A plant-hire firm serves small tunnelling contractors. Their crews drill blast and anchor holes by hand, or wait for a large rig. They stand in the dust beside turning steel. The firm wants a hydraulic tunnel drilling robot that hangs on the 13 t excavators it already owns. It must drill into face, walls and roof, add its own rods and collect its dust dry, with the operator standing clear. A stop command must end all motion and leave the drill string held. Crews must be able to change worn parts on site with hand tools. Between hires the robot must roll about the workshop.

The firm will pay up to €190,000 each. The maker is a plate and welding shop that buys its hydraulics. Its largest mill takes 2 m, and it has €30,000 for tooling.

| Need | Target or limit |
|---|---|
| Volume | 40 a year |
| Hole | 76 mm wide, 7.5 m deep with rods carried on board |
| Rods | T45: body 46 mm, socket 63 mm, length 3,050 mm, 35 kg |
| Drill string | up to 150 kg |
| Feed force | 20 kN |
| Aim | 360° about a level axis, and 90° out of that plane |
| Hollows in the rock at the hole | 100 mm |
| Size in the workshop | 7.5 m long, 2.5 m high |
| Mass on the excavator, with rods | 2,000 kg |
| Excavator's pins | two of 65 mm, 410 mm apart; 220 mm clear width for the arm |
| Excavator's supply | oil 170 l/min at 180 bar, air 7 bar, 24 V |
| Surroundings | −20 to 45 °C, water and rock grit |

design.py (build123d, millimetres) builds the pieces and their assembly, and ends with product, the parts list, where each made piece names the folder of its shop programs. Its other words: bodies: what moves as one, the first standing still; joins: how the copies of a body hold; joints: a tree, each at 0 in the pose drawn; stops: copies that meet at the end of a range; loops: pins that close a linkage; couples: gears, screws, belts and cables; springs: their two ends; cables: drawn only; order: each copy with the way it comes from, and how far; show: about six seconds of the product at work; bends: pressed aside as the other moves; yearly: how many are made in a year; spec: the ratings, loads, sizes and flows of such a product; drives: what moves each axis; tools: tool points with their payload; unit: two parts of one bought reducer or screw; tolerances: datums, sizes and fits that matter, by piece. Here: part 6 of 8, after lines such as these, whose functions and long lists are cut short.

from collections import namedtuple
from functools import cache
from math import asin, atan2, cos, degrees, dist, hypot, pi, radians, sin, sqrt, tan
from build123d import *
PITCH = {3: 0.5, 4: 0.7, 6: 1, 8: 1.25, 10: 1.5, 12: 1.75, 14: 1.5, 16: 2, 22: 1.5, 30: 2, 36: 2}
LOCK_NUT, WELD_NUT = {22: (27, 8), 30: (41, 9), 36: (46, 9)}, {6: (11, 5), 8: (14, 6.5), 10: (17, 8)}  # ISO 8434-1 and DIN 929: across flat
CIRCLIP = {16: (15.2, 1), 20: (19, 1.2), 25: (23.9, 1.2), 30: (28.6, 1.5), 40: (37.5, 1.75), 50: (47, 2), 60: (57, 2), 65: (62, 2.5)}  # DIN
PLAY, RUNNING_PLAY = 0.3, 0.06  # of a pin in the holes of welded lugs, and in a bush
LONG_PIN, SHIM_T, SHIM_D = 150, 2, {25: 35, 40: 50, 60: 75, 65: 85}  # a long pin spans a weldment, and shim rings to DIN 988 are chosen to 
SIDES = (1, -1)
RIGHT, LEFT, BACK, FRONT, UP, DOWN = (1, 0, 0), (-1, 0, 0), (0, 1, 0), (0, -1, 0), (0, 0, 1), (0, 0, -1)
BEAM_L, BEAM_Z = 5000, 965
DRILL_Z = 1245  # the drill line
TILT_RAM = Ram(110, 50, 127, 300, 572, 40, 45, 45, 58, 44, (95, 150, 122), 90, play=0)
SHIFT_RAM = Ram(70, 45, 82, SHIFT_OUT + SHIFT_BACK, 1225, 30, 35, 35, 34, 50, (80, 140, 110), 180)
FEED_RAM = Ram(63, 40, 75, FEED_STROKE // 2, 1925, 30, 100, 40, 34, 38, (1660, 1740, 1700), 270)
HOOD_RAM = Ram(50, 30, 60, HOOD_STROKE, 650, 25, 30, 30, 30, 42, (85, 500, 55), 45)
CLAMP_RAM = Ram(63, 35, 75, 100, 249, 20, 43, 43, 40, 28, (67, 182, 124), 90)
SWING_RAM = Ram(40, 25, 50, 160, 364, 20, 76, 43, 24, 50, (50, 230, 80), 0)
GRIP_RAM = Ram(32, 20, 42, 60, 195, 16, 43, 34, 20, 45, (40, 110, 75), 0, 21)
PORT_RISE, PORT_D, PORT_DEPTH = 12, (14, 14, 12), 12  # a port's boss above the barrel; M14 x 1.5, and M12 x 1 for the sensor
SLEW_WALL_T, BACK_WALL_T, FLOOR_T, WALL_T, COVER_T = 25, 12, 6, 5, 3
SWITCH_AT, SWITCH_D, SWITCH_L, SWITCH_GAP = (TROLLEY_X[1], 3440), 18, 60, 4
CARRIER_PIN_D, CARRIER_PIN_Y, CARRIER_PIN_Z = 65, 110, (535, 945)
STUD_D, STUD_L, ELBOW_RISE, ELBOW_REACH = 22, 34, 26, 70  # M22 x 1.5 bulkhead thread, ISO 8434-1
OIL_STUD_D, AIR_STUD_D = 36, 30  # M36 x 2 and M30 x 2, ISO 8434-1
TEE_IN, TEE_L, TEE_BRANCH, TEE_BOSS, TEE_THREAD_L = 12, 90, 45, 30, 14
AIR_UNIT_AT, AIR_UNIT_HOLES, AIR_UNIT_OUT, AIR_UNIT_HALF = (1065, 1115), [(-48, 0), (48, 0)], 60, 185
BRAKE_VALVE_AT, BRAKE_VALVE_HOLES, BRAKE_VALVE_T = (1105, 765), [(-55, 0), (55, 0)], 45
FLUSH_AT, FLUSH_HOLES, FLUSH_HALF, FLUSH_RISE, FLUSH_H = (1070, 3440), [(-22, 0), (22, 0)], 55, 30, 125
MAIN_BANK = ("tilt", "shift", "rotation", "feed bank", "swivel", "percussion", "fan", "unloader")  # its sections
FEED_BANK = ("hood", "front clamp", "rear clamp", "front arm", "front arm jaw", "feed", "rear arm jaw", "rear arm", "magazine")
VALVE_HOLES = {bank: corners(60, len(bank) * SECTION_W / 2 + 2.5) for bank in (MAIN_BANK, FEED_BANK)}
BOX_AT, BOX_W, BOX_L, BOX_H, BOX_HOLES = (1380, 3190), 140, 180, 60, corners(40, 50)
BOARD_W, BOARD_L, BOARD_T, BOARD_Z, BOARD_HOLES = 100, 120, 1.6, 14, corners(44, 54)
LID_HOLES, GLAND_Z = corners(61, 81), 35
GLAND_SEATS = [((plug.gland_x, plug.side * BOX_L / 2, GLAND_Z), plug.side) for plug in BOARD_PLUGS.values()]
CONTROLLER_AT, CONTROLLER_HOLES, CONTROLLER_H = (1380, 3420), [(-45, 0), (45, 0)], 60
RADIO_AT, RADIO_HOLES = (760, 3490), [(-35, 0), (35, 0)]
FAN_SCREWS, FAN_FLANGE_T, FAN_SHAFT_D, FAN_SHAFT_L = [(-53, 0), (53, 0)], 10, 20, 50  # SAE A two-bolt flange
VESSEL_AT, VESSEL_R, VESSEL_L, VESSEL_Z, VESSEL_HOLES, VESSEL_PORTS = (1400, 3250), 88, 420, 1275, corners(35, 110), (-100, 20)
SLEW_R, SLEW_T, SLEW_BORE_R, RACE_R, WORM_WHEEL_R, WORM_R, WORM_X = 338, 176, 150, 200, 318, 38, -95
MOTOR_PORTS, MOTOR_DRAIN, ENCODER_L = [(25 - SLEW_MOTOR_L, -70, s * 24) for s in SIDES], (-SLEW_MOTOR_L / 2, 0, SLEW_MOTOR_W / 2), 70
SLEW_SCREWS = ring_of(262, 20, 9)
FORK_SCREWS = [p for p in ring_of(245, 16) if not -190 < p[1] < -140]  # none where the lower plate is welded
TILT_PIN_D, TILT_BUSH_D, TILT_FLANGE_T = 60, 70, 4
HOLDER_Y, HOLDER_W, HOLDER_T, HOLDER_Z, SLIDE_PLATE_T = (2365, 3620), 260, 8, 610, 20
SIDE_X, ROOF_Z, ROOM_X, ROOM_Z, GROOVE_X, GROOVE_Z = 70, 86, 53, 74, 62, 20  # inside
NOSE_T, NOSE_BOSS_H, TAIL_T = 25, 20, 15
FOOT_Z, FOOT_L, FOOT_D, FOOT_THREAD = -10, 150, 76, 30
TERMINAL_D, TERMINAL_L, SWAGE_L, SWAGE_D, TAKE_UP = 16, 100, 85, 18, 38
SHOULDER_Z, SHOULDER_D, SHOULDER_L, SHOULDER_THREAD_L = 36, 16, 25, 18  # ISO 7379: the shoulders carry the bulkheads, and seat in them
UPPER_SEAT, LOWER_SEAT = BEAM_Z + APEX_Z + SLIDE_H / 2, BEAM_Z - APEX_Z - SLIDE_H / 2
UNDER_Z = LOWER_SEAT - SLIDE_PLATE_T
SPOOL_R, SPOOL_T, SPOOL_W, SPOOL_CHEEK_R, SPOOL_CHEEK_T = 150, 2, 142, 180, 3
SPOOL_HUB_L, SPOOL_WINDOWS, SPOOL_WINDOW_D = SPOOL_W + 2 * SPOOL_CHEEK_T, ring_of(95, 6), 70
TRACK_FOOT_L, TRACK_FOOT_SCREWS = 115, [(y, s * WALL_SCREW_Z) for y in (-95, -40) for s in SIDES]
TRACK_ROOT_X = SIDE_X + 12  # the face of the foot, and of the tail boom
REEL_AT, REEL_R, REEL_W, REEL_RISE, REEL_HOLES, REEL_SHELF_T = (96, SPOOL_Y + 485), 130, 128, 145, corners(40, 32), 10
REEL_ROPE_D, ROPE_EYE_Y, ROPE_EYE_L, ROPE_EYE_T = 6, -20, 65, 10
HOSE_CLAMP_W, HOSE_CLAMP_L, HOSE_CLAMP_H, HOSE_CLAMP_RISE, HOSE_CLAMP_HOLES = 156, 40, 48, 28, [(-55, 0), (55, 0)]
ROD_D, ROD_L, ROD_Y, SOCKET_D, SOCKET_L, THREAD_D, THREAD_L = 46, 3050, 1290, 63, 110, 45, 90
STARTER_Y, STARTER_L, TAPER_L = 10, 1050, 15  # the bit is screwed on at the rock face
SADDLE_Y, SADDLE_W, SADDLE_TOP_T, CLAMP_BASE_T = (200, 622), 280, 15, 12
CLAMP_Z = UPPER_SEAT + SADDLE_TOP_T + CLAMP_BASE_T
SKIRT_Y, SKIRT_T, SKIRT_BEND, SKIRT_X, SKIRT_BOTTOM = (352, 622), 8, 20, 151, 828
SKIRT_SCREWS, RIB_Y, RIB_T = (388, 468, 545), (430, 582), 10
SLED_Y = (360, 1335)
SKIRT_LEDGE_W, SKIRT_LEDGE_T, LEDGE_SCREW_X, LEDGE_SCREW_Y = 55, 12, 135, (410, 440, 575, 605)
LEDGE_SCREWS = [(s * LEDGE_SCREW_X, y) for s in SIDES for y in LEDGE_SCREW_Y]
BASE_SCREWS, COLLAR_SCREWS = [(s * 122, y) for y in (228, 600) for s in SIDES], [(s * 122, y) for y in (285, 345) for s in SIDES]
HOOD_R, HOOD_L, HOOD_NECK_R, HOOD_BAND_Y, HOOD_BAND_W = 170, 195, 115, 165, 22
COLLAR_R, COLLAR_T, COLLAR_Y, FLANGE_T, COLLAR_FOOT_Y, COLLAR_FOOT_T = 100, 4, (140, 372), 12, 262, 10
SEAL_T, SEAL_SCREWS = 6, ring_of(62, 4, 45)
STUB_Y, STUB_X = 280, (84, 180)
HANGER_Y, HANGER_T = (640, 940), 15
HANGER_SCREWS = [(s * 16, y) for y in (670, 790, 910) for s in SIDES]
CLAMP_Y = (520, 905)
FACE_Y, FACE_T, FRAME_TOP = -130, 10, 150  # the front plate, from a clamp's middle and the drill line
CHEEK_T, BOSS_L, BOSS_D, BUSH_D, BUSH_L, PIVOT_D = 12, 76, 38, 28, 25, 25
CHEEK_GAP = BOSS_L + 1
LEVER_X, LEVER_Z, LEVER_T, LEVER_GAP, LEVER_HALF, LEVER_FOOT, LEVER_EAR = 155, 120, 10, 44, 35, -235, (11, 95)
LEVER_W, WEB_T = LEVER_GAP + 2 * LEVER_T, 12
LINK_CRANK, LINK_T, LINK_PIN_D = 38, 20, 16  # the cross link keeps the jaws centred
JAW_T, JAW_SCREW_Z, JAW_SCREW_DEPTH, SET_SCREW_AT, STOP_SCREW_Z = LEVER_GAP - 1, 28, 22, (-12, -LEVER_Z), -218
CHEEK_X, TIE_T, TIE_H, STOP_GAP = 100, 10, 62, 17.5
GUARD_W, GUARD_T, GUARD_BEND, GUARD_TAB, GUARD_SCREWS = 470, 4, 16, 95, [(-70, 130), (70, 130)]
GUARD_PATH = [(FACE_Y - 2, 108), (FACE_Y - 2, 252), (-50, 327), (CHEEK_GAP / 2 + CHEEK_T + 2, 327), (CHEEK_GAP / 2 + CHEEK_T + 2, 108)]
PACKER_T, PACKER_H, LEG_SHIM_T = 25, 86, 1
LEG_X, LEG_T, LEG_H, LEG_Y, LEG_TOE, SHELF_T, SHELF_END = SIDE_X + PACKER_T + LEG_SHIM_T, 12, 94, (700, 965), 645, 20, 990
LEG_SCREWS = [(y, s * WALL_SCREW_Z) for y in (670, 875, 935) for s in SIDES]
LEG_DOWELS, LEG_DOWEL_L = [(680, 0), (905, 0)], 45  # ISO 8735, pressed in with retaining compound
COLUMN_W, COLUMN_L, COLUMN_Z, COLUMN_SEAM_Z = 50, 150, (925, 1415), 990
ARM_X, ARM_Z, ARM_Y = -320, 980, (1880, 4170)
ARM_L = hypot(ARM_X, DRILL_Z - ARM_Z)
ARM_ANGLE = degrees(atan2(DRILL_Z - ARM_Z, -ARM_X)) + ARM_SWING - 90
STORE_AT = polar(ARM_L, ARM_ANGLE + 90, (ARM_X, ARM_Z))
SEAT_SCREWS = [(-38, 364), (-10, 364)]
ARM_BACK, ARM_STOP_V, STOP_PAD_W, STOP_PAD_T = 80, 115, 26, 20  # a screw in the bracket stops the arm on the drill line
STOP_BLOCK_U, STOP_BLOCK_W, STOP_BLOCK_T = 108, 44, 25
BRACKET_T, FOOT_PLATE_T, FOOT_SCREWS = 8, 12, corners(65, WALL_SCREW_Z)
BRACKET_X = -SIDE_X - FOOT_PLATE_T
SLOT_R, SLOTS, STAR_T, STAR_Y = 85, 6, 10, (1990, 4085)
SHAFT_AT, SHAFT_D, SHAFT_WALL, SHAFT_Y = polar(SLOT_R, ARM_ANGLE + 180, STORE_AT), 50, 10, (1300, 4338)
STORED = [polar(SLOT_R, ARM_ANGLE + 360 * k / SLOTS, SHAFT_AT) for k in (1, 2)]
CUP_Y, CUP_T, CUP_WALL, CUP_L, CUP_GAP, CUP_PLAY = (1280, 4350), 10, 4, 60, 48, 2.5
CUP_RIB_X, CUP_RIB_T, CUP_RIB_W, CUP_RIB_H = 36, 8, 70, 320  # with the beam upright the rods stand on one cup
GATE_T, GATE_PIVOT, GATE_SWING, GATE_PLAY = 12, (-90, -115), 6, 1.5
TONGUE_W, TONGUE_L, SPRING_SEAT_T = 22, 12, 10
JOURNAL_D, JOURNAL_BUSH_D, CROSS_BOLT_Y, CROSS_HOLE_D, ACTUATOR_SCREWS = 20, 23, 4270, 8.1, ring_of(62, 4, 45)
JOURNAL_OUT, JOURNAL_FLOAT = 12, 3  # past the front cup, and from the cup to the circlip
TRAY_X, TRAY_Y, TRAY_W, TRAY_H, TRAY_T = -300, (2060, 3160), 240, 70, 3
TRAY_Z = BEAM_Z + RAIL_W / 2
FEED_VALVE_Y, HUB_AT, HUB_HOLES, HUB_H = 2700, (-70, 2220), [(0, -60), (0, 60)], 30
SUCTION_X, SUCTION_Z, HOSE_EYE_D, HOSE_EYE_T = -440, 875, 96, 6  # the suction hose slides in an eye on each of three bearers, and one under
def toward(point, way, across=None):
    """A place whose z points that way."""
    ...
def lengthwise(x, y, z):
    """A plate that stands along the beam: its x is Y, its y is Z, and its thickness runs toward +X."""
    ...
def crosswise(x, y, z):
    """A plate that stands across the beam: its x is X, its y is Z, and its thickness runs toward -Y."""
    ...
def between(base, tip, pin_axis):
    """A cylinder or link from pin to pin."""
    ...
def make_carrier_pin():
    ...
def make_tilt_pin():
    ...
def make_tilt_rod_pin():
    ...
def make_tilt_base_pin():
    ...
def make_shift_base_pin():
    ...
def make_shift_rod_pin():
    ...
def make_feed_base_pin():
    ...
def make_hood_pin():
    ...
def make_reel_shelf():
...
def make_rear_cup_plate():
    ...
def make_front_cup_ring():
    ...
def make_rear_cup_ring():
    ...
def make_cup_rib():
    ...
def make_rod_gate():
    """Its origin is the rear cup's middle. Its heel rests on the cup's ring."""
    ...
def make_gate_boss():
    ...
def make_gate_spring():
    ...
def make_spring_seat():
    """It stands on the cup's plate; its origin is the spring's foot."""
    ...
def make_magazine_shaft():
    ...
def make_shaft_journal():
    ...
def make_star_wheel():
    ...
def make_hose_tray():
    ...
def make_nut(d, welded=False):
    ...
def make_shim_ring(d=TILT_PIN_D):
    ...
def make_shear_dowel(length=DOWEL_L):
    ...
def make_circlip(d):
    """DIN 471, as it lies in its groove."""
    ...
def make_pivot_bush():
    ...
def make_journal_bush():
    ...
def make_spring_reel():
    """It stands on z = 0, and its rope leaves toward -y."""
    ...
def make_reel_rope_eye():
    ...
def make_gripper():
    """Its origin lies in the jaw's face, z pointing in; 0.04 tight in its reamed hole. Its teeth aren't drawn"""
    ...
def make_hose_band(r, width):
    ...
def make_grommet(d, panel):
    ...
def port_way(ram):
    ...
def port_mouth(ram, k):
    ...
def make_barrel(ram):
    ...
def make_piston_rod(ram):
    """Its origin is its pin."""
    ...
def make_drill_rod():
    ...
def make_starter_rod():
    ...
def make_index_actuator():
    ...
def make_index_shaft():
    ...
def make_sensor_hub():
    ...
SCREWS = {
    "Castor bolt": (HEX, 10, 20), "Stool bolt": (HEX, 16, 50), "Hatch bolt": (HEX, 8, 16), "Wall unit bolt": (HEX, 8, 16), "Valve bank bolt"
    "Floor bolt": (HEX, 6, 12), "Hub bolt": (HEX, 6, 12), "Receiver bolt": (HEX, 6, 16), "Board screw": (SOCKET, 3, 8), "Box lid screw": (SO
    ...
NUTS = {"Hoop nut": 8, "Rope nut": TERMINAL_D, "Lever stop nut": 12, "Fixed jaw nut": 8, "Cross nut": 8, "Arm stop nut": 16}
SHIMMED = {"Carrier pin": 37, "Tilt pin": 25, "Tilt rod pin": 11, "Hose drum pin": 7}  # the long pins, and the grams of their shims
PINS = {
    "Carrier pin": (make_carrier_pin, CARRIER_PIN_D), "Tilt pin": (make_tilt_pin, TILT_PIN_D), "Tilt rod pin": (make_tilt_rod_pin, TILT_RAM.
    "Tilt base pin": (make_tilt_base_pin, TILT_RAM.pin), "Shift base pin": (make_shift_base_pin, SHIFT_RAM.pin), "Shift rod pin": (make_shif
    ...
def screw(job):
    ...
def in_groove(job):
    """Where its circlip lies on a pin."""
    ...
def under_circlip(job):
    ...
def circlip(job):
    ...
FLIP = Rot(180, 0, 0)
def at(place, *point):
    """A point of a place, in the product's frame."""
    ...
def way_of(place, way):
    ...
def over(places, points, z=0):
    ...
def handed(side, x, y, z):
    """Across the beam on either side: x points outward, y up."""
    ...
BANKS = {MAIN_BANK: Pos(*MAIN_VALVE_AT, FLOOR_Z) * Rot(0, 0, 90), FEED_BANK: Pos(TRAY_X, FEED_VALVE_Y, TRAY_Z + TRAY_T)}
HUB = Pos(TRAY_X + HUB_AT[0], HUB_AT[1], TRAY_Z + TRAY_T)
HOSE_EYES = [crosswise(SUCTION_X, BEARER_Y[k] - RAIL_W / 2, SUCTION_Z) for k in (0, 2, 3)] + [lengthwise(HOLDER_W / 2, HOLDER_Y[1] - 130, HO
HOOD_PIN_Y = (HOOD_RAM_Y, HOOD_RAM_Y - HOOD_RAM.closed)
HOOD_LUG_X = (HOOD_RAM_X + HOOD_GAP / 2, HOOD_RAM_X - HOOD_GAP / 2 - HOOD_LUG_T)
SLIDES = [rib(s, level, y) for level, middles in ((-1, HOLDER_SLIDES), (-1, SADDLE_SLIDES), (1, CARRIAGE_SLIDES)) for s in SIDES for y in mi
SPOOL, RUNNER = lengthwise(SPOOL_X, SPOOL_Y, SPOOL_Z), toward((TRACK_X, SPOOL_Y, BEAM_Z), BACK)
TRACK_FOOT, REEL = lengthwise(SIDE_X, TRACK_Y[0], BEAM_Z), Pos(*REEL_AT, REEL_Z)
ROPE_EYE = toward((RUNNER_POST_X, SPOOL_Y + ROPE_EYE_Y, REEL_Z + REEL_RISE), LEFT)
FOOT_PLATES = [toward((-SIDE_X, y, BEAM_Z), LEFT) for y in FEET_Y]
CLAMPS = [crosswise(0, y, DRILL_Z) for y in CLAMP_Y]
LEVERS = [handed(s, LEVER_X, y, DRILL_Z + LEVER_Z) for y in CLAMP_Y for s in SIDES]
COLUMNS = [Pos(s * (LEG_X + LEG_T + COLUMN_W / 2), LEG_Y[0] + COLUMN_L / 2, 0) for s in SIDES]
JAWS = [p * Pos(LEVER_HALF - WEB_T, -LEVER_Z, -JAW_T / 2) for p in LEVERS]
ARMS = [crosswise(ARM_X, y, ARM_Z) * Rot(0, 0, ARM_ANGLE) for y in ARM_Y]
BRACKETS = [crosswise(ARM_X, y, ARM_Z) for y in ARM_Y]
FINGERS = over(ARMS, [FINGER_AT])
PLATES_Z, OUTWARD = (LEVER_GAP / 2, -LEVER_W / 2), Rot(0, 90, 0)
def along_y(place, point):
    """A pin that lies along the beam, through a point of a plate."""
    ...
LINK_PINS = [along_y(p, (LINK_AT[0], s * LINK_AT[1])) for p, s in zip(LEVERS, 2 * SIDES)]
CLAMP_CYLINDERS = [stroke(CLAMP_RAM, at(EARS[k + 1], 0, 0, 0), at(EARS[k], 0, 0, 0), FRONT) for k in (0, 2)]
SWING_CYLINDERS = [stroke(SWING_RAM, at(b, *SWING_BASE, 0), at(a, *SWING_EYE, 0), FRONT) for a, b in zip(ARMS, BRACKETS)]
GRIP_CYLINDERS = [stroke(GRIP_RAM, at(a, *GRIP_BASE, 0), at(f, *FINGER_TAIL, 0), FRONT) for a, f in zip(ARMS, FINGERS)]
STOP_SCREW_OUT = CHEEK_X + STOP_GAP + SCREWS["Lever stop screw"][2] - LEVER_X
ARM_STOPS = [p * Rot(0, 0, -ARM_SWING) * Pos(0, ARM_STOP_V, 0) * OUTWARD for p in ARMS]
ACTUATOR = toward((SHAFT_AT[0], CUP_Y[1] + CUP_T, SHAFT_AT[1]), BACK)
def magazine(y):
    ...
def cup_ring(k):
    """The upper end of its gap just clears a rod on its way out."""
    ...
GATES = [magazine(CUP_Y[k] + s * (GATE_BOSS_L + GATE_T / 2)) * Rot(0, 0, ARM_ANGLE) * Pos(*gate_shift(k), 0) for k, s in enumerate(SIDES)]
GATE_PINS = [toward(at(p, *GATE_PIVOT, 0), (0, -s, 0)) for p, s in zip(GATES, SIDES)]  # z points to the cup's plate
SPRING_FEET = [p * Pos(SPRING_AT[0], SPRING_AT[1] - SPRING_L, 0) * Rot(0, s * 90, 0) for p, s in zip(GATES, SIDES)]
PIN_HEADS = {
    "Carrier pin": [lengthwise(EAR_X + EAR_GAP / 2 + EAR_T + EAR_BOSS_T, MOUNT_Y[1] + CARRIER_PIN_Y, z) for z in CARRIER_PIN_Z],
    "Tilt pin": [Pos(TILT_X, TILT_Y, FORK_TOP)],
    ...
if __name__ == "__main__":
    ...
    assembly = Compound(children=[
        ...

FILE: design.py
        SPOOL * Pos(0, 0, -SPOOL_W / 2) * make_hose_drum_shell(),  # Hose drum shell-1
        *[SPOOL * turn * Pos(0, 0, SPOOL_W / 2) * make_hose_drum_cheek() for turn in (Pos(), FLIP)],  # Hose drum cheek
        SPOOL * Pos(0, 0, -SPOOL_HUB_L / 2) * make_hose_drum_hub(),  # Hose drum hub-1
        REEL * Pos(0, 0, -REEL_SHELF_T) * make_reel_shelf(),  # Reel shelf-1
        REEL * make_spring_reel(),  # Spring reel-1
        *[p * FLIP * screw("Track bolt") for p in over([REEL], REEL_HOLES, -REEL_SHELF_T)],  # Track bolt
        ROPE_EYE * make_reel_rope_eye(),  # Reel rope eye-1
        ROPE_EYE * Pos(0, 0, ROPE_EYE_T) * screw("Rope eye bolt"),  # Rope eye bolt-1

        Pos(0, SLED_Y[0], UNDER_Z) * make_saddle_sled(),  # Saddle sled-1
        Pos(0, SADDLE_Y[0], UPPER_SEAT) * make_saddle_top(),  # Saddle top-1
        handed(1, 0, SKIRT_MID, BEAM_Z) * make_near_skirt(),  # Near skirt-1
        handed(-1, 0, SKIRT_MID, BEAM_Z) * make_far_skirt(),  # Far skirt-1
        *[handed(s, 0, y + s * RIB_T / 2, BEAM_Z) * make_saddle_rib() for s in SIDES for y in RIB_Y],  # Saddle rib
        *[toward((s * (SKIRT_X + SKIRT_T), y, UNDER_Z + SLIDE_PLATE_T / 2), (s, 0, 0)) * screw("Skirt bolt") for s in SIDES for y in SKIRT_SCREWS],  # Skirt bolt
        *[Pos(0, SKIRT_Y[0], UNDER_Z - SKIRT_LEDGE_T / 2) * Rot(0, a, 0) * Pos(0, 0, -SKIRT_LEDGE_T / 2) * make_skirt_ledge() for a in (0, 180)],  # Skirt ledge
        *[Pos(x, y, UNDER_Z - SKIRT_LEDGE_T) * FLIP * screw("Ledge bolt") for x, y in LEDGE_SCREWS],  # Ledge bolt
        Pos(0, SADDLE_Y[0], CLAMP_Z - CLAMP_BASE_T) * make_clamp_base(),  # Clamp base-1
        *[Pos(x, y, CLAMP_Z) * screw("Clamp base bolt") for x, y in BASE_SCREWS],  # Clamp base bolt
        CLAMPS[0] * Pos(0, 0, -FACE_Y - FACE_T) * make_seal_plate(),  # Seal plate-1
        *[lengthwise(x, CLAMP_Y[0] + FACE_Y + FACE_T, DRILL_Z) * make_seal_plate_return() for x in (SADDLE_W / 2 - FACE_T, -SADDLE_W / 2)],  # Seal plate return
        CLAMPS[0] * Pos(0, 0, -FACE_Y) * make_rod_seal(),  # Rod seal-1
        CLAMPS[0] * Pos(0, 0, SEAL_T - FACE_Y) * make_collar_flange(),  # Collar flange-1
        *[p * FLIP * screw("Seal bolt") for p in over(CLAMPS[:1], SEAL_SCREWS, -FACE_Y - FACE_T)],  # Seal bolt
        crosswise(0, COLLAR_Y[1], DRILL_Z) * make_collar(),  # Collar-1
        toward((-STUB_X[0], STUB_Y, DRILL_Z), LEFT) * make_collar_stub(),  # Collar stub-1
        Pos(0, COLLAR_FOOT_Y, CLAMP_Z) * make_collar_foot(),  # Collar foot-1
        crosswise(0, COLLAR_FOOT_Y + 15, DRILL_Z) * make_collar_cradle(),  # Collar cradle-1
        *[Pos(x, y, CLAMP_Z + COLLAR_FOOT_T) * screw("Collar bolt") for x, y in COLLAR_SCREWS],  # Collar bolt
        toward((0, 0, DRILL_Z), BACK) * make_dust_hood(),  # Dust hood-1
        toward((0, HOOD_BAND_Y - HOOD_BAND_W / 2, DRILL_Z), BACK, LEFT) * make_hose_band(HOOD_NECK_R, HOOD_BAND_W),  # Hood band-1
        Pos(0, HANGER_Y[0], UNDER_Z - HANGER_T) * make_hanger_plate(),  # Hanger plate-1
        *[Pos(x, y, LOWER_SEAT) * screw("Hanger bolt") for x, y in HANGER_SCREWS],  # Hanger bolt
        *[lengthwise(x, HOOD_PIN_Y[1], UNDER_Z - HANGER_T) * make_hood_rod_lug() for x in HOOD_LUG_X],  # Hood rod lug

        Pos(0, CLAMP_Y[1] + FACE_Y, CLAMP_Z - SHELF_T) * make_clamp_shelf(),  # Clamp shelf-1
        CLAMPS[1] * Pos(0, 0, -FACE_Y - FACE_T) * make_arch_plate(),  # Arch plate-1
        *[lengthwise(x, LEG_Y[0], BEAM_Z) * make_clamp_leg() for x in (LEG_X, -LEG_X - LEG_T)],  # Clamp leg
        *[lengthwise(x, LEG_Y[0], BEAM_Z) * make_leg_packer() for x in (SIDE_X, -SIDE_X - PACKER_T)],  # Leg packer
        *[lengthwise(x, LEG_Y[0], BEAM_Z) * make_leg_shim() for x in (LEG_X - LEG_SHIM_T, -LEG_X)],  # Leg shim
        *[toward((s * (LEG_X + LEG_T), y, BEAM_Z + z), (-s, 0, 0)) * make_shear_dowel(LEG_DOWEL_L) for s in SIDES for y, z in LEG_DOWELS],  # Leg dowel
        *[p * Pos(0, 0, COLUMN_SEAM_Z) * make_clamp_column() for p in COLUMNS],  # Clamp column
        *[p * Pos(0, 0, COLUMN_Z[0]) * make_column_foot() for p in COLUMNS],  # Column foot
        *[toward((s * (LEG_X + LEG_T), y, BEAM_Z + z), (s, 0, 0)) * screw("Clamp leg bolt") for s in SIDES for y, z in LEG_SCREWS],  # Clamp leg bolt
        *[p * Pos(0, 0, z) * make_clamp_cheek() for p in CLAMPS for z in (CHEEK_GAP / 2, -CHEEK_GAP / 2 - CHEEK_T)],  # Clamp cheek
        *[lengthwise(x, y, CLAMP_Z) * make_cheek_tie() for y in CLAMP_Y for x in (CHEEK_X - TIE_T, -CHEEK_X)],  # Cheek tie
        *[lengthwise(x, y + FACE_Y + FACE_T, DRILL_Z) * make_cheek_stay() for y in CLAMP_Y for x in (CHEEK_X - 1.5 * TIE_T, TIE_T / 2 - CHEEK_X)],  # Cheek stay
        *[p * Pos(0, 0, z) * make_lever_plate() for p in LEVERS for z in PLATES_Z],  # Lever plate
        *[p * OUTWARD * Pos(0, 0, LEVER_HALF - WEB_T) * make_lever_web() for p in LEVERS],  # Lever web
        *[p * OUTWARD * Pos(0, 0, BOSS_D / 2 + SCREWS["Boss screw"][2]) * screw("Boss screw") for p in LEVERS],  # Boss screw
        *[p * Pos(0, 0, -BOSS_L / 2) * make_pivot_boss() for p in LEVERS + ARMS],  # Pivot boss
        *[along_y(p, (0, 0)) * Pos(0, 0, z) * make_pivot_bush() for p in LEVERS + ARMS for z in (BOSS_L / 2 - BUSH_L - 1, 1 - BOSS_L / 2)],  # Pivot bush
        *[SPOOL * turn * Pos(0, 0, SPOOL_HUB_L / 2 - BUSH_L - 1) * make_pivot_bush() for turn in (Pos(), FLIP)],  # Pivot bush
        *[p * make_guide_jaw() for p in JAWS[:2]],  # Guide jaw
        *[p * make_clamp_jaw() for p in JAWS[2:]],  # Clamp jaw
        *[p * toward(mouth, way, UP) * make_gripper() for p in JAWS[2:] for mouth, way in GRIPPERS],  # Gripper
        *[p * OUTWARD * Pos(0, s * JAW_SCREW_Z - LEVER_Z, LEVER_HALF) * screw("Jaw bolt") for p in LEVERS for s in SIDES],  # Jaw bolt
        *[along_y(p, SET_SCREW_AT) * turn * Pos(0, 0, JAW_T / 2 + LEVER_T) * screw("Jaw set screw") for turn in (Pos(), FLIP) for p in LEVERS],  # Jaw set screw
        *[p * OUTWARD * Pos(0, STOP_SCREW_Z, STOP_SCREW_OUT) * screw("Lever stop screw") for p in LEVERS],  # Lever stop screw
        *[p * OUTWARD * Pos(0, STOP_SCREW_Z, LEVER_HALF) * make_nut(12) for p in LEVERS],  # Lever stop nut
        *[between(at(LINK_PINS[k], 0, 0, -LINK_T / 2), at(LINK_PINS[k + 1], 0, 0, -LINK_T / 2), FRONT) * make_cross_link() for k in (0, 2)],  # Cross link
        *[p * turn * Pos(0, 0, LINK_T / 2 + 0.125) * make_pin_spacer() for p in LINK_PINS + FINGERS for turn in (Pos(), FLIP)],  # Pin spacer
        *[c.barrel * make_barrel(CLAMP_RAM) for c in CLAMP_CYLINDERS],  # Clamp cylinder barrel
        *[c.rod * make_piston_rod(CLAMP_RAM) for c in CLAMP_CYLINDERS],  # Clamp cylinder rod
        *[lengthwise(0, y, DRILL_Z) * make_clamp_guard() for y in CLAMP_Y],  # Clamp guard
        *[p * screw("Guard bolt") for c in CLAMPS for p in over([c], GUARD_SCREWS, GUARD_T - FACE_Y) + over([c * Rot(0, 180, 0)], GUARD_SCREWS, GUARD_PATH[-1][0] + GUARD_T / 2)],  # Guard bolt

        *[p * make_foot_plate() for p in FOOT_PLATES[:2]],  # Arm foot plate
        *[p * make_foot_plate() for p in FOOT_PLATES[2:]],  # Foot plate
        *[p * screw("Foot plate bolt") for p in over(FOOT_PLATES, FOOT_SCREWS, FOOT_PLATE_T)],  # Foot plate bolt
        *[p * screw("Foot plate bolt") for p in over([TRACK_FOOT], TRACK_FOOT_SCREWS, TRACK_ROOT_X - SIDE_X)],  # Foot plate bolt
        *[p * Pos(0, 0, z) * make_arm_bracket_plate() for p in BRACKETS for z in (CHEEK_GAP / 2, -CHEEK_GAP / 2 - BRACKET_T)],  # Arm bracket plate
        *[toward((BRACKET_X, y, BEAM_Z - 40), UP, LEFT) * make_arm_bracket_tie() for y in ARM_Y],  # Arm bracket tie
        *[p * Pos(0, 0, z) * make_arm_plate() for p in ARMS for z in PLATES_Z],  # Arm plate
        *[p * OUTWARD * Pos(0, 0, -30) * make_arm_web() for p in ARMS],  # Arm web
        *[p * Pos(ARM_BACK, ARM_STOP_V, 0) * OUTWARD * make_arm_stop_pad() for p in ARMS],  # Arm stop pad
        *[p * Pos(0, 0, STOP_BLOCK_U) * make_arm_stop_block() for p in ARM_STOPS],  # Arm stop block
        *[p * Pos(0, 0, STOP_BLOCK_U + STOP_BLOCK_T) * make_nut(16) for p in ARM_STOPS],  # Arm stop nut
        *[p * Pos(0, 0, ARM_BACK + STOP_PAD_T + SCREWS["Arm stop screw"][2]) * screw("Arm stop screw") for p in ARM_STOPS],  # Arm stop screw
        *[p * Pos(0, ARM_L, -LEVER_GAP / 2) * make_fixed_jaw() for p in ARMS],  # Fixed jaw
        *[p * screw("Fixed jaw bolt") for p in over(ARMS, SEAT_SCREWS, LEVER_W / 2)],  # Fixed jaw bolt
        *[p * FLIP * make_nut(8) for p in over(ARMS, SEAT_SCREWS, -LEVER_W / 2)],  # Fixed jaw nut
        *[p * Pos(0, 0, -LINK_T / 2) * make_hinged_jaw() for p in FINGERS],  # Hinged jaw
        *[c.barrel * make_barrel(SWING_RAM) for c in SWING_CYLINDERS],  # Swing cylinder barrel
        *[c.rod * make_piston_rod(SWING_RAM) for c in SWING_CYLINDERS],  # Swing cylinder rod
        *[c.barrel * make_barrel(GRIP_RAM) for c in GRIP_CYLINDERS],  # Grip cylinder barrel
        *[c.rod * make_piston_rod(GRIP_RAM) for c in GRIP_CYLINDERS],  # Grip cylinder rod
        *[p * Pos(0, 0, FOOT_PLATE_T) * make_bearer() for p in FOOT_PLATES[2:]],  # Bearer
        crosswise(TRAY_X, TRAY_Y[1], TRAY_Z) * make_hose_tray(),  # Hose tray-1
        *[p * make_hose_eye() for p in HOSE_EYES],  # Hose eye
        *[p * Pos(0, 0, HOSE_EYE_T) * make_grommet(HOSE_EYE_D, HOSE_EYE_T) for p in HOSE_EYES],  # Eye grommet
        HUB * make_sensor_hub(),  # Sensor hub-1
        *[p * FLIP * screw("Hub bolt") for p in over([HUB], HUB_HOLES, -TRAY_T)],  # Hub bolt
        magazine(CUP_Y[0]) * make_front_cup_plate(),  # Front cup plate-1
        magazine(CUP_Y[1] + CUP_T) * make_rear_cup_plate(),  # Rear cup plate-1
        cup_ring(0) * make_front_cup_ring(),  # Front cup ring-1
        cup_ring(1) * make_rear_cup_ring(),  # Rear cup ring-1
        *[toward((SHAFT_AT[0] + x * CUP_RIB_X + s * CUP_RIB_T / 2, y - s * CUP_T, TRAY_Z), (-s, 0, 0), (0, -s, 0)) * make_cup_rib() for y, s in zip(CUP_Y, SIDES) for x in SIDES],  # Cup rib
        *[p * Pos(0, 0, GATE_T / 2 + PLAY) * make_gate_boss() for p in GATE_PINS],  # Gate boss
        *[p * Pos(0, 0, -GATE_T / 2) * make_rod_gate() for p in GATES],  # Rod gate
        *[p * Pos(0, 0, -SPRING_SEAT_T / 2) * make_spring_seat() for p in SPRING_FEET],  # Spring seat
        *[p * Rot(-90, 0, 0) * make_gate_spring() for p in SPRING_FEET],  # Gate spring
        magazine(CUP_Y[0]) * FLIP * make_journal_bush(),  # Journal bush-1
        magazine(SHAFT_Y[1]) * make_magazine_shaft(),  # Magazine shaft-1
        magazine(SHAFT_Y[0]) * make_shaft_journal(),  # Shaft journal-1
        magazine(CUP_Y[0] - CUP_T - JOURNAL_FLOAT) * make_circlip(JOURNAL_D),  # Journal circlip-1
        *[magazine(y + STAR_T / 2) * Rot(0, 0, ARM_ANGLE) * make_star_wheel() for y in STAR_Y],  # Star wheel
        ACTUATOR * make_index_actuator(),  # Index actuator-1
        ACTUATOR * make_index_shaft(),  # Index actuator shaft-1
        *[p * screw("Actuator screw") for p in over([ACTUATOR], ACTUATOR_SCREWS, 12)],  # Actuator screw
        magazine(CROSS_BOLT_Y) * toward((-SHAFT_D / 2, 0, 0), LEFT) * screw("Cross bolt"),  # Cross bolt-1
        magazine(CROSS_BOLT_Y) * toward((SHAFT_D / 2, 0, 0), RIGHT) * make_nut(8),  # Cross nut-1
        *[toward((x, ROD_Y, z), BACK) * make_drill_rod() for x, z in [STORE_AT] + STORED],  # Drill rod

        toward((0, STARTER_Y, DRILL_Z), BACK) * make_starter_rod(),  # Starter rod-1

        *[p * make_carrier_pin() for p in PIN_HEADS["Carrier pin"]],  # Carrier pin
        *[p * in_groove("Carrier pin") * circlip("Carrier pin") for p in PIN_HEADS["Carrier pin"]],  # Carrier pin circlip
        *[p * under_circlip("Carrier pin") * make_shim_ring(CARRIER_PIN_D) for p in PIN_HEADS["Carrier pin"]],  # Carrier pin shim
        *[p * make_tilt_pin() for p in PIN_HEADS["Tilt pin"]],  # Tilt pin
        *[p * in_groove("Tilt pin") * circlip("Tilt pin") for p in PIN_HEADS["Tilt pin"]],  # Tilt pin circlip
        *[p * under_circlip("Tilt pin") * make_shim_ring(TILT_PIN_D) for p in PIN_HEADS["Tilt pin"]],  # Tilt pin shim
        *[p * make_tilt_rod_pin() for p in PIN_HEADS["Tilt rod pin"]],  # Tilt rod pin
        *[p * in_groove("Tilt rod pin") * circlip("Tilt rod pin") for p in PIN_HEADS["Tilt rod pin"]],  # Tilt rod pin circlip
        *[p * under_circlip("Tilt rod pin") * make_shim_ring(TILT_RAM.pin) for p in PIN_HEADS["Tilt rod pin"]],  # Tilt rod pin shim
        *[p * make_tilt_base_pin() for p in PIN_HEADS["Tilt base pin"]],  # Tilt base pin
        *[p * in_groove("Tilt base pin") * circlip("Tilt base pin") for p in PIN_HEADS["Tilt base pin"]],  # Tilt base pin circlip
        *[p * make_shift_base_pin() for p in PIN_HEADS["Shift base pin"]],  # Shift base pin
        *[p * in_groove("Shift base pin") * circlip("Shift base pin") for p in PIN_HEADS["Shift base pin"]],  # Shift base pin circlip
        *[p * make_shift_rod_pin() for p in PIN_HEADS["Shift rod pin"]],  # Shift rod pin
        *[p * in_groove("Shift rod pin") * circlip("Shift rod pin") for p in PIN_HEADS["Shift rod pin"]],  # Shift rod pin circlip
        *[p * make_feed_base_pin() for p in PIN_HEADS["Feed base pin"]],  # Feed base pin
        *[p * in_groove("Feed base pin") * circlip("Feed base pin") for p in PIN_HEADS["Feed base pin"]],  # Feed base pin circlip
        *[p * make_hood_pin() for p in PIN_HEADS["Hood pin"]],  # Hood pin
        *[p * in_groove("Hood pin") * circlip("Hood pin") for p in PIN_HEADS["Hood pin"]],  # Hood pin circlip
        *[p * make_lever_pivot_pin() for p in PIN_HEADS["Lever pivot pin"]],  # Lever pivot pin
        *[p * in_groove("Lever pivot pin") * circlip("Lever pivot pin") for p in PIN_HEADS["Lever pivot pin"]],  # Lever pivot pin circlip
        *[p * make_eye_pin() for p in PIN_HEADS["Eye pin"]],  # Eye pin
        *[p * in_groove("Eye pin") * circlip("Eye pin") for p in PIN_HEADS["Eye pin"]],  # Eye pin circlip
        *[p * make_link_pin() for p in PIN_HEADS["Link pin"]],  # Link pin
        *[p * in_groove("Link pin") * circlip("Link pin") for p in PIN_HEADS["Link pin"]],  # Link pin circlip
        *[p * make_arm_pivot_pin() for p in PIN_HEADS["Arm pivot pin"]],  # Arm pivot pin
        *[p * in_groove("Arm pivot pin") * circlip("Arm pivot pin") for p in PIN_HEADS["Arm pivot pin"]],  # Arm pivot pin circlip
        *[p * make_swing_base_pin() for p in PIN_HEADS["Swing base pin"]],  # Swing base pin
        *[p * in_groove("Swing base pin") * circlip("Swing base pin") for p in PIN_HEADS["Swing base pin"]],  # Swing base pin circlip
        *[p * make_jaw_tail_pin() for p in PIN_HEADS["Jaw tail pin"]],  # Jaw tail pin
        *[p * in_groove("Jaw tail pin") * circlip("Jaw tail pin") for p in PIN_HEADS["Jaw tail pin"]],  # Jaw tail pin circlip
        *[p * make_hose_drum_pin() for p in PIN_HEADS["Hose drum pin"]],  # Hose drum pin
        *[p * in_groove("Hose drum pin") * circlip("Hose drum pin") for p in PIN_HEADS["Hose drum pin"]],  # Hose drum pin circlip
        *[p * under_circlip("Hose drum pin") * make_shim_ring(PIVOT_D) for p in PIN_HEADS["Hose drum pin"]],  # Hose drum pin shim
    ])


# ================================================================ pieces
GREY, YELLOW, VIOLET, DARK = "#707b92 paint", "#e8cf12 paint", "#7f7e9a paint", "#33373f paint"
STEEL, ALLOY, C45 = "structural steel S355", "alloy steel 42CrMo4", "steel C45"


def made(names, finish, material=STEEL):
    return {name: {"folder": name.lower().replace(" ", "_"), "material": material, "finish": finish} for name in names.split(", ")}


def unit(sold_as, finish, grams, material="steel", **more):
    return {"bought": sold_as, "finish": finish, "material": material, "grams": grams, **more}


def thread(male, d, start, way, length, pitch=None):
    return {"male": male, "d": d, "pitch": pitch or PITCH[d], "from": list(start), "to": [round(a + b * length, 3) for a, b in zip(start, way)]}


def tapped(d, depth, points, z=0, way=UP):
    return [thread(False, d, (x, y, z), way, depth) for x, y in points]


def stud(d, length, pitch=None):
    return [thread(True, d, (0, 0, 0), DOWN, length, pitch)]


def oil_cylinder(name, ram, finish, barrel_grams, rod_grams, sensing=", with load-holding valve and stroke sensor 24 V"):
    ends = "eye and fork" if ram.slot else "eye ends" if ram.play else "eyes with sealed, maintenance-free plain bearings"
    sold_as = f"hydraulic cylinder {ram.bore}/{ram.rod} x {ram.stroke}, {ends} for {ram.pin} mm pins, 180 bar{sensing}"
    ports = [thread(False, PORT_D[k], port_mouth(ram, k), -Vector(port_way(ram)), PORT_DEPTH, (1.5, 1.5, 1)[k]) for k, _ in enumerate(ram.ports)]
    return {f"{name} cylinder barrel": unit(sold_as, finish, barrel_grams, threads=ports),
            f"{name} cylinder rod": unit(sold_as, "chrome", rod_grams, "steel, hard chromed")}


CASTOR = "heavy-duty swivel castor with wheel brake, top plate 140 x 110, 200 x 70 polyurethane on cast iron, 1200 kg"
SLEW_DRIVE = "slew drive 25 in: worm gearbox 90:1 on a sealed four-point ball ring, orbital motor 250 cm3, absolute encoder 24 V, 18 kN m"
ROCK_DRILL = "hydraulic rock drill, 280 J at 43 Hz, with rotation gearbox 1.5:1 and drainless orbital motor 200 cm3, 578 N m, shank T45"
BANK_NAME = {bank: f"proportional valve bank, {len(bank)} sections, 180 l/min, 250 bar, port relief valves, CAN solenoids 24 V 1 A, pressure transducer" for bank in BANKS}
AIR_UNIT_NAME = "air filter, regulator and oiler G1, 10 bar, with gauge"
FAN_MOTOR = "hydraulic piston motor 4 cm3, SAE A flange, 6000 rpm, with case drain port"
INDEXER = "hydraulic rotary actuator, 360 degrees, 200 N m, with load-holding valve and angle sensor 24 V"
SHEAVE_BEARING = "sealed double-row cylindrical roller bearing for rope sheaves, 50 x 80 x 40, C 102 kN, C0 151 kN"
STOP_BUTTON = "emergency stop button for a 22 mm hole in a 5 mm panel, twist release, two NC contacts, 24 V 3 A"
ENCLOSURE = "die-cast enclosure 140 x 180 x 64 with lid and gasket, IP66"
BALL_VALVE, GAUGE_NAME = "bulkhead ball valve M22 x 1.5 with live swivel hose end, 250 bar", "bulkhead pressure gauge 75, 0 to 250 bar, M22 x 1.5"

PIECES = {
    **made("Trolley end rail, Trolley side rail, Trolley cross rail, Trolley outrigger, Trolley outer rail, Trolley post rail, Trolley stool, Trolley flag, Castor pad", VIOLET),
    **made("Trolley post, Trolley post cap, Trolley brace, Slew wall, Mount floor, Mount deck, Valve wall, Mount back wall, Hatch wall, Hatch cover, Slew gusset, Mount skid, "
           "Mount bar, Mount sill, Mount ledge, Mount jamb, Ledge gusset, Carrier ear, Ear boss, Ear gusset, Portal cap, Column foot, "
           "Drum baffle, Drum chute, Drum band, Drum strap, Drum rib, Panel lug, Fan lug, "
           "Portal leg, Portal top, Drum floor, Drum shell, Drum ring, Tube plate, Filter keeper, Drum spout, Blow pipe, Drum panel, Drum lid, Fan neck, "
           "Blow ring, Blow ring cap, Driver tube, Hose eye, Fan floor, Fan rim, Fan top, Fan motor plate, "
           "Fork disc, Fork plate, Fork gusset, Fork boss, Pin stop, Holder top, Holder side, Holder bottom, Holder front, Holder web, "
           "Knuckle plate, Knuckle band, Tilt lug, Shift cheek, Short hoop arm, Long hoop arm, Tail plate, Bulkhead, Block plate, Block tie, Lug pad, Shift lug, "
           "Hood lug shelf, Hood base lug, Rope anchor, Carriage plate, Saddle top, Near skirt, Far skirt, Saddle rib, Clamp base, Seal plate, Seal plate return, "
           "Hanger plate, Hood rod lug, Clamp cheek, Cheek tie, Lever plate, "
           "Lever web, Pivot boss, Cross link, Clamp guard, Clamp shelf, Arch plate, Clamp leg, Leg packer, Clamp column, Foot plate, Bearer, Hose tray, "
           "Cheek stay, Skirt ledge, Hose post, Hose seat, Fork shelf, Track foot, Track bracket, Tail boom, Reel shelf, Runner sleeve, Runner post, Runner boss", GREY),
    **made("Hose drum shell, Hose drum cheek, Hose drum hub", DARK),
    **made("Hose hoop, Hoop brace, Hose guide, Nose plate, Nose boss, Collar flange, Collar, Collar stub, Collar foot, Collar cradle, Arm bracket plate, Arm bracket tie, Arm plate, Arm web, "
           "Arm stop pad, Arm stop block, Star wheel, Hinged jaw, Fixed jaw", YELLOW),
    "Arm foot plate": {"folder": "foot_plate", "material": STEEL, "finish": YELLOW},
    **made("Drum hopper", GREY, "steel DC01"),
    **made("Front cup plate, Rear cup plate, Front cup ring, Rear cup ring, Cup rib, Gate boss, Spring seat, Magazine shaft, Shaft journal", DARK),
    **made("Rod gate", DARK, "wear steel 450 HB"),
    **made("Gate spring", "zinc steel", "spring steel"),
    **made("Foot", YELLOW, ALLOY),
    **made("Clamp jaw, Guide jaw", "blackened steel", ALLOY),
    **made(", ".join(PINS) + ", Block pin", "zinc steel", ALLOY),
    **made("End axle, Block axle", "phosphated steel", "case-hardening steel 16MnCr5"),
    **made("End sheave, Block sheave, Sheave spacer, Pin spacer, Feed pin bush", "zinc steel", C45),
    **made("Axle keeper", "zinc steel"),
    **made("Feed beam, Slide holder, Saddle sled", "aluminium", "aluminium 6061-T6"),
    **made("Wear strip, Sheave cover, Hand hole cover, Leg shim, Drum track, Track plug", "stainless steel", "stainless steel 304"),
    **made("Tilt bush", "bronze", "phosphor bronze"),
    **made("Slide", "black plastic", "HDPE"),
    **made("Wiper, Block shoe, Runner bush", "black plastic", "acetal (POM)"),
    **made("Dust hood, Rod seal", "black rubber", "rubber"),
    **made("Stop board", "green", "FR4"),
    **{job: {"bought": f"{standard} M{d}x{length}"} for job, (standard, d, length) in SCREWS.items()},
    "Nose bolt": {"bought": "ISO4017 M16x70", "finish": YELLOW},
    **{job: {"bought": f"ISO4032 M{d}"} for job, d in NUTS.items()},
    "Shoe washer": {"bought": "ISO7089 M8"}, "Wiper washer": {"bought": "ISO7089 M8"}, "Panel washer": unit("thick washer 17 x 40 x 6, DIN 7349", "zinc steel", 48),
    **{f"{job} circlip": unit(f"shaft circlip DIN 471 {d} x {CIRCLIP[d][1]}", "blackened steel", round(0.0035 * d * d, 1), "spring steel", flexible=True)
       for job, (_, d) in (PINS | {"Journal": (make_shaft_journal, JOURNAL_D)}).items()},
    **oil_cylinder("Tilt", TILT_RAM, GREY, 20800, 10700), **oil_cylinder("Shift", SHIFT_RAM, DARK, 16700, 16000), **oil_cylinder("Feed", FEED_RAM, DARK, 22600, 19100),
    **oil_cylinder("Hood", HOOD_RAM, "black paint", 6900, 3850), **oil_cylinder("Clamp", CLAMP_RAM, DARK, 3550, 2200),
    **oil_cylinder("Swing", SWING_RAM, YELLOW, 2900, 1800), **oil_cylinder("Grip", GRIP_RAM, YELLOW, 1200, 490),
    "Castor plate": unit(CASTOR, "zinc steel", 1500), "Castor fork": unit(CASTOR, "#4f73b8 paint", 1900),
    "Castor wheel": unit(CASTOR, "#8e2a2a paint", 5000, "cast iron"), "Castor tyre": unit(CASTOR, "#ecd98e plastic", 1100, "polyurethane"),
    "Slew housing": unit(SLEW_DRIVE, GREY, 93200, threads=tapped(16, 30, SLEW_SCREWS, way=DOWN)),
    "Slew ring": unit(SLEW_DRIVE, GREY, 82000, threads=tapped(16, 30, FORK_SCREWS, -SLEW_T)),
    "Slew worm": unit(SLEW_DRIVE, "steel", 7800), "Slew encoder": unit(SLEW_DRIVE, DARK, 700),
    "Slew motor": unit(SLEW_DRIVE, "#4a5060 paint", 12400, threads=[thread(False, STUD_D, p, BACK, 14) for p in MOTOR_PORTS]),
    "Rock drill body": unit(ROCK_DRILL, DARK, 150000),
    "Rock drill shank": unit(ROCK_DRILL, "blackened steel", 8300), "Rock drill idler": unit(ROCK_DRILL, "steel", 750),
    "Rock drill drive gear": unit(ROCK_DRILL, "steel", 1750), "Rock drill piston": unit(ROCK_DRILL, "steel", 7800),
    "Rock drill motor": unit(ROCK_DRILL, DARK, 10000), "Rock drill accumulator": unit(ROCK_DRILL, DARK, 7000), "Rock drill tie bolt": unit(ROCK_DRILL, "blackened steel", 2600),
    "Drill rod": unit("extension rod T45, 46 x 3050, male and female", "#3a3d48 paint", 35000, prop=True),
    "Starter rod": unit("extension rod T45, 46 x 1050, male and female", "#54443c paint", 12300, prop=True),
    "Index actuator": unit(INDEXER, DARK, 7500), "Index actuator shaft": unit(INDEXER, "steel", 700),
    "Main valve bank": unit(BANK_NAME[MAIN_BANK], DARK, 27000, "cast iron", threads=tapped(10, 20, VALVE_HOLES[MAIN_BANK])),
    "Feed valve bank": unit(BANK_NAME[FEED_BANK], DARK, 34000, "cast iron", threads=tapped(10, 20, VALVE_HOLES[FEED_BANK])),
    "Main valve coils": unit(BANK_NAME[MAIN_BANK], "#c8283c plastic", 2500), "Feed valve coils": unit(BANK_NAME[FEED_BANK], "#c8283c plastic", 3200),
    "Swivel brake valve": unit("double counterbalance valve, 60 l/min, 250 bar", "zinc steel", 3800, threads=tapped(8, 16, BRAKE_VALVE_HOLES)),
    "Air unit": unit(AIR_UNIT_NAME, "white paint", 4200, "aluminium", threads=tapped(8, 16, AIR_UNIT_HOLES)), "Air unit knob": unit(AIR_UNIT_NAME, "#3a3d48 plastic", 150, "PA6"),
    "Filter regulator": unit("air filter regulator G1/2, 10 bar", "white paint", 700, "aluminium"),
    "Fan valve block": unit("flow control valve block with motor brake valve set to 150 bar and anti-cavitation check valve, 25 l/min, 250 bar", "zinc steel", 2400),
    "Pulse valve": unit("diaphragm pulse valve M22 x 1.5, 7 bar, 24 V 0.8 A", "#6d7268 paint", 900, "aluminium", threads=stud(STUD_D, 16)),
    "Air vessel": unit("air vessel 9 l, 11 bar, on feet", GREY, 7500, threads=tapped(8, 16, VESSEL_HOLES)),
    "Filter cartridge": unit("dust filter cartridge 100 x 540", "white", 900, "polyester"),
    "Fan motor": unit(FAN_MOTOR, GREY, 3600, "cast iron"), "Fan motor shaft": unit(FAN_MOTOR, "steel", 370, threads=tapped(8, 22, [(0, 0)], -FAN_SHAFT_L)),
    "Impeller": unit("closed radial impeller 316 x 62, eye 136, balanced for 6000 rpm, bore 16 with flat", "aluminium", 1400, "aluminium"),
    "Dump valve": unit("rubber duckbill dust valve for 114 mm pipe", "black rubber", 190, "rubber"),
    "Dump valve band": unit("worm-drive hose clip 110 to 130, 12 wide", "stainless steel", 50, flexible=True),
    "Hose cuff": unit("rubber cuff for suction hose of 76", "black rubber", 210, "rubber"),
    "Cuff band": unit("worm-drive hose clip 80 to 100, 12 wide", "stainless steel", 40, flexible=True),
    "Gripper": unit("serrated solid carbide gripper 12 x 10, ground for pressing in", "steel", 16, "tungsten carbide"),
    "Bulkhead elbow": unit("bulkhead elbow M22 x 1.5, ISO 8434-1, with live swivel hose end, 250 bar", "zinc steel", 300, threads=stud(STUD_D, STUD_L)),
    "Ball valve": unit(BALL_VALVE, "zinc steel", 550, threads=stud(STUD_D, STUD_L)), "Ball valve lever": unit(BALL_VALVE, "#c8283c paint", 50, "aluminium"),
    "Gauge case": unit(GAUGE_NAME, DARK, 380, threads=stud(STUD_D, STUD_L)), "Gauge dial": unit(GAUGE_NAME, "white paint", 10, "aluminium"),
    "Pressure coupling": unit("flat-face bulkhead nipple ISO 16028 size 25, M36 x 2, 189 l/min, 250 bar", "zinc steel", 1150, threads=stud(OIL_STUD_D, STUD_L)),
    "Return coupling": unit("flat-face bulkhead socket ISO 16028 size 25, M36 x 2, 189 l/min, 250 bar", "zinc steel", 2000, threads=stud(OIL_STUD_D, STUD_L)),
    "Drain coupling": unit("flat-face bulkhead socket ISO 16028 size 10, M22 x 1.5", "zinc steel", 340, threads=stud(STUD_D, STUD_L)),
    "Air coupling": unit("compressed-air claw coupling DIN 3489, on a bulkhead stud M30 x 2", "zinc steel", 380, threads=stud(AIR_STUD_D, STUD_L)),
    "Coupling nut": unit("bulkhead lock nut M36 x 2, ISO 8434-1", "zinc steel", 58, threads=tapped(OIL_STUD_D, LOCK_NUT[OIL_STUD_D][1], [(0, 0)])),
    "Air coupling nut": unit("bulkhead lock nut M30 x 2, ISO 8434-1", "zinc steel", 52, threads=tapped(AIR_STUD_D, LOCK_NUT[AIR_STUD_D][1], [(0, 0)])),
    "Drain tee": unit("swivel run tee M22 x 1.5, ISO 8434-1", "zinc steel", 200, threads=tapped(STUD_D, TEE_IN + 1, [(0, 0)], -TEE_IN)),
    "Air tee": unit("swivel run tee M30 x 2, ISO 8434-1, with side port M22 x 1.5", "zinc steel", 400,
                    threads=tapped(AIR_STUD_D, TEE_IN + 1, [(0, 0)], -TEE_IN) + [thread(False, STUD_D, (0, TEE_BOSS, TEE_L / 2), FRONT, TEE_THREAD_L + 2)]),
    "Air safety valve": unit("compressed-air safety valve M22 x 1.5, set to 9 bar", "brass", 240, "brass", threads=stud(STUD_D, TEE_THREAD_L)),
    **{name: unit(f"hexagon weld nut DIN 929 M{d}", GREY, grams, threads=tapped(d, WELD_NUT[d][1], [(0, 0)]))
       for name, d, grams in (("Hatch nut", 8, 6), ("Panel nut", 6, 3), ("Drum nut", 10, 10))},
    "Supply socket": unit("bulkhead socket M22 x 1.5, 2 poles, 24 V 16 A", "nickel", 90, "brass", threads=stud(STUD_D, STUD_L)),
    "Bulkhead nut": unit("bulkhead lock nut M22 x 1.5, ISO 8434-1", "zinc steel", 17, threads=tapped(STUD_D, LOCK_NUT[STUD_D][1], [(0, 0)])),
    "Small hose end": unit("screw-in union M14 x 1.5 with hose end DN8", "zinc steel", 90, threads=stud(PORT_D[0], 10)),
    "Sensor plug": unit("moulded plug M12 x 1 of a five-core lead, IP67", "black plastic", 12, "polyurethane", threads=stud(PORT_D[2], 9, 1)),
    "Large hose end": unit("screw-in union M22 x 1.5 with hose end DN12", "zinc steel", 280, threads=stud(STUD_D, 10)),
    "Hose sleeve": unit("corrugated rubber hose sleeve for a 132 mm hole, 190 long", "black rubber", 750, "rubber"),
    "Grommet": unit("rubber grommet for a 50 mm hole, 50 x 44, 5 mm panel", "black rubber", 10, "rubber"),
    "Eye grommet": unit("rubber grommet for a 96 mm hole, 96 x 90, 6 mm panel", "black rubber", 22, "rubber"),
    "Electric box": unit(ENCLOSURE, "grey paint", 720, "aluminium", threads=tapped(6, 9, BOX_HOLES) + tapped(3, 8, BOARD_HOLES, BOARD_Z, DOWN)
                         + tapped(4, 12, LID_HOLES, BOX_H, DOWN) + [thread(False, 16, seat, (0, -s, 0), 6, 1.5) for seat, s in GLAND_SEATS]),
    "Electric box lid": unit(ENCLOSURE, "grey paint", 270, "aluminium"), "Cable gland": {"bought": "GLAND M16"},
    "Controller": unit("mobile machine controller, 24 V 0.4 A, two CAN buses, IP67", "aluminium", 950, "aluminium", threads=tapped(6, 12, CONTROLLER_HOLES)),
    "Flushing valve": unit("solenoid valve 2/2 G1, shut without power, 10 bar, 24 V 0.3 A", "brass", 1400, "brass", threads=tapped(6, 10, FLUSH_HOLES)),
    "Trolley switch": unit("inductive proximity switch M18 x 1, flush, 8 mm, NC, with lock nut, 24 V 0.02 A, IP67", "nickel", 70, "brass", threads=stud(SWITCH_D, FLOOR_T, 1)),
    "Radio receiver": unit("radio remote receiver with two stop relays, CAN, 24 V 0.2 A, IP67", "black plastic", 450, "PA6", threads=tapped(6, 12, RADIO_HOLES)),
    "Sensor hub": unit("passive CAN distributor, 12 sockets M12, 24 V 4 A, IP67", "black plastic", 280, "PA6", threads=tapped(6, 12, HUB_HOLES)),
    "Inclinometer": unit("two-axis inclinometer, CAN, 24 V 0.05 A, IP67", "white paint", 230, "aluminium"),
    "Stop button body": unit(STOP_BUTTON, "yellow plastic", 14, "PA6", threads=stud(STUD_D, 13)), "Stop button head": unit(STOP_BUTTON, "red plastic", 14, "PA6"),
    "Stop button nut": unit(STOP_BUTTON, "grey plastic", 4, "PA6", threads=tapped(STUD_D, 6, [(0, 0)], -WALL_T, DOWN)),
    "Stop button contacts": unit(STOP_BUTTON, "grey plastic", 28, "PA6"),
    "Sheave bearing outer ring": unit(SHEAVE_BEARING, "steel", 370), "Sheave bearing inner ring": unit(SHEAVE_BEARING, "steel", 390),
    "Bulkhead bolt": unit("socket shoulder screw ISO 7379 16 x 25, M12", "blackened steel", 90, threads=stud(12, SHOULDER_THREAD_L)),
    "Shear dowel": unit("hardened dowel pin 20 m6 x 40, steel, ISO 8734", "steel", 98), "Shim ring": unit("shim ring 60 x 75 x 2, steel, DIN 988", "steel", 25),
    "Leg dowel": unit("hardened dowel pin with pulling thread 20 m6 x 45, steel, ISO 8735", "steel", 105),
    **{f"{job} shim": unit(f"shim ring {PINS[job][1]} x {SHIM_D[PINS[job][1]]} x {SHIM_T}, steel, DIN 988", "steel", grams) for job, grams in SHIMMED.items()},
    "Hose clamp": unit("split row clamp for six hoses, rubber lined, with tapped steel foot", "black plastic", 380, "PA6", threads=tapped(8, 12, HOSE_CLAMP_HOLES)),
    "Spring reel": unit("spring balancer reel on a foot, 700 N over 3 m of 6 mm wire rope", DARK, 16000, "aluminium", threads=tapped(10, 20, REEL_HOLES)),
    "Reel rope eye": unit("swaged eye terminal for 6 mm wire rope, eye 11", "stainless steel", 70),
    "Long hose end": unit("long screw-in union M14 x 1.5 with hose end DN8", "zinc steel", 140, threads=stud(PORT_D[0], 10)),
    "Pivot bush": unit("wrapped composite bush 25 x 28 x 25", "tin-plated steel", 23), "Journal bush": unit("flanged composite bush 20 x 23 x 11.5, flange 30", "tin-plated steel", 12),
    "Grease nipple": unit("cone grease nipple, straight, M8 x 1", "zinc steel", 4.4, threads=stud(8, 5.5, 1)),
    "Buffer": unit("rubber buffer 30 x 50, one stud M8 x 12", "black rubber", 55, "rubber", threads=stud(8, 12)),
    "Rope terminal": unit("swaged stud terminal M16 x 100, class 8.8, for 10 mm wire rope", "zinc steel", 290, threads=stud(TERMINAL_D, TERMINAL_L)),
    "Dead end terminal": unit("swageless cone stud terminal M16 x 100, for 10 mm wire rope", "stainless steel", 400, threads=stud(TERMINAL_D, TERMINAL_L)),
    "Hood band": unit("bolt hose clamp 227 to 239, 22 wide", "stainless steel", 230, flexible=True),
}
PIECES["Foot"]["threads"] = stud(FOOT_THREAD, 24)
PIECES["Lever web"]["threads"] = tapped(12, WEB_T, [(0, STOP_SCREW_Z)]) + tapped(8, WEB_T, [(0, 0)])
PIECES["Arm stop block"]["threads"] = tapped(16, STOP_BLOCK_T, [(0, 0)])
PIECES["Nose plate"]["threads"] = tapped(FOOT_THREAD, NOSE_T, [(0, FOOT_Z)])


# ================================================================ order of assembly, with the body and the joins of each copy
CLAMP_NAMES, ARM_NAMES, GATE_NAMES = ("front clamp", "rear clamp"), ("front arm", "rear arm"), ("front gate", "rear gate")


def copies(text):
    """ "Pin-1..3, Nut-2" as a list."""
    names = []
    for item in text.split(", "):
        name, numbers = item.rsplit("-", 1)
        first, _, last = numbers.partition("..")
        names += [f"{name}-{k}" for k in range(int(first), int(last or first) + 1)]
    return names


def nth(name, k, each=1):
    """The k-th lot, from 0, of so many copies."""
    return f"{name}-{k * each + 1}..{(k + 1) * each}"


def put(names, way=UP, travel=150, body=None, path=None, **joins):
    """One step. Each keyword is a join, and names the copies that it is made to."""
    step = {"put": [names] if names[0] == "@" else copies(names), "body": body}
    step["joins"] = [[a, b, kind] for kind, others in joins.items() for a in step["put"] for b in copies(others)]
    return [step | ({"path": path} if path else {"from": list(way), "travel": travel})]


def group(name, body, steps, way=UP, travel=150, path=None, joins=()):
    """What is built aside, and then put on."""
    return [{"group": name, "steps": steps, "body": body, "joins": list(joins)}] + put("@" + name, way, travel, path=path)


def pinned(job, numbers, way, travel=150, body=None):
    rings = ["shim"] * (job in SHIMMED) + ["circlip"]
    return put(f"{job}-{numbers}", way, travel, body) + [step for ring in rings for step in put(f"{job} {ring}-{numbers}", [-v for v in way], 30, body)]


def one_unit(parts, way=UP, travel=150, path=None):
    """The parts of a bought unit, by the body that each moves with."""
    return [put(", ".join(parts.values()), way, travel, path=path)[0] | {"bodies": parts}]


def cylinder_step(name, k, barrel, rod, way=UP, travel=150, path=None):
    return one_unit({barrel: f"{name} cylinder barrel-{k}", rod: f"{name} cylinder rod-{k}"}, way, travel, path)


def walk(steps, body):
    for step in steps:
        yield step, step["body"] or body
        yield from walk(step.get("steps", []), step["body"] or body)


def bodies_of(steps):
    bodies = {}
    for step, body in walk(steps, "base"):
        lots = {b: copies(text) for b, text in step["bodies"].items()} if "bodies" in step else {body: step.get("put", [])}
        for name, lot in lots.items():
            bodies.setdefault(name, []).extend(c for c in lot if c[0] != "@")
    return bodies


def plain(steps):
    return [{key: plain(value) if key == "steps" else value for key, value in step.items() if key not in ("body", "bodies", "joins")} for step in steps]


def slide_steps(k, body):
    """A slide holder with its slide and wipers goes onto a rib from the side."""
    along = way_of(SLIDES[k], UP)
    steps = put(f"Slide holder-{k + 1}") + put(f"Slide-{k + 1}", along, 240)
    for end, way in ((2 * k + 1, along), (2 * k + 2, [-v for v in along])):
        steps += put(f"Wiper-{end}", way, 30) + put(f"Wiper washer-{end}", way, 30) + put(f"Wiper bolt-{end}", way, 30)
    return group(f"slide {k + 1}", body, steps, way_of(SLIDES[k], RIGHT), 70) + put(nth("Slide holder screw", k, 2), way_of(SLIDES[k], FRONT), 70, body)


def pivot_steps(name, k, plates, boss_number):
    """Two plates, a web and a bushed boss: a clamp lever or a rod arm."""
    first, second = copies(nth(plates, k, 2))
    z = way_of((LEVERS + ARMS)[boss_number - 1], UP)
    return (put(f"Pivot boss-{boss_number}") + put(first, z, 60, weld=f"Pivot boss-{boss_number}") + put(f"{name} web-{k + 1}", [-v for v in z], 80, weld=first)
            + put(second, [-v for v in z], 60, weld=f"Pivot boss-{boss_number}, {name} web-{k + 1}")
            + put(f"Pivot bush-{2 * boss_number - 1}", FRONT, 40, press=f"Pivot boss-{boss_number}")
            + put(f"Pivot bush-{2 * boss_number}", BACK, 40, press=f"Pivot boss-{boss_number}"))
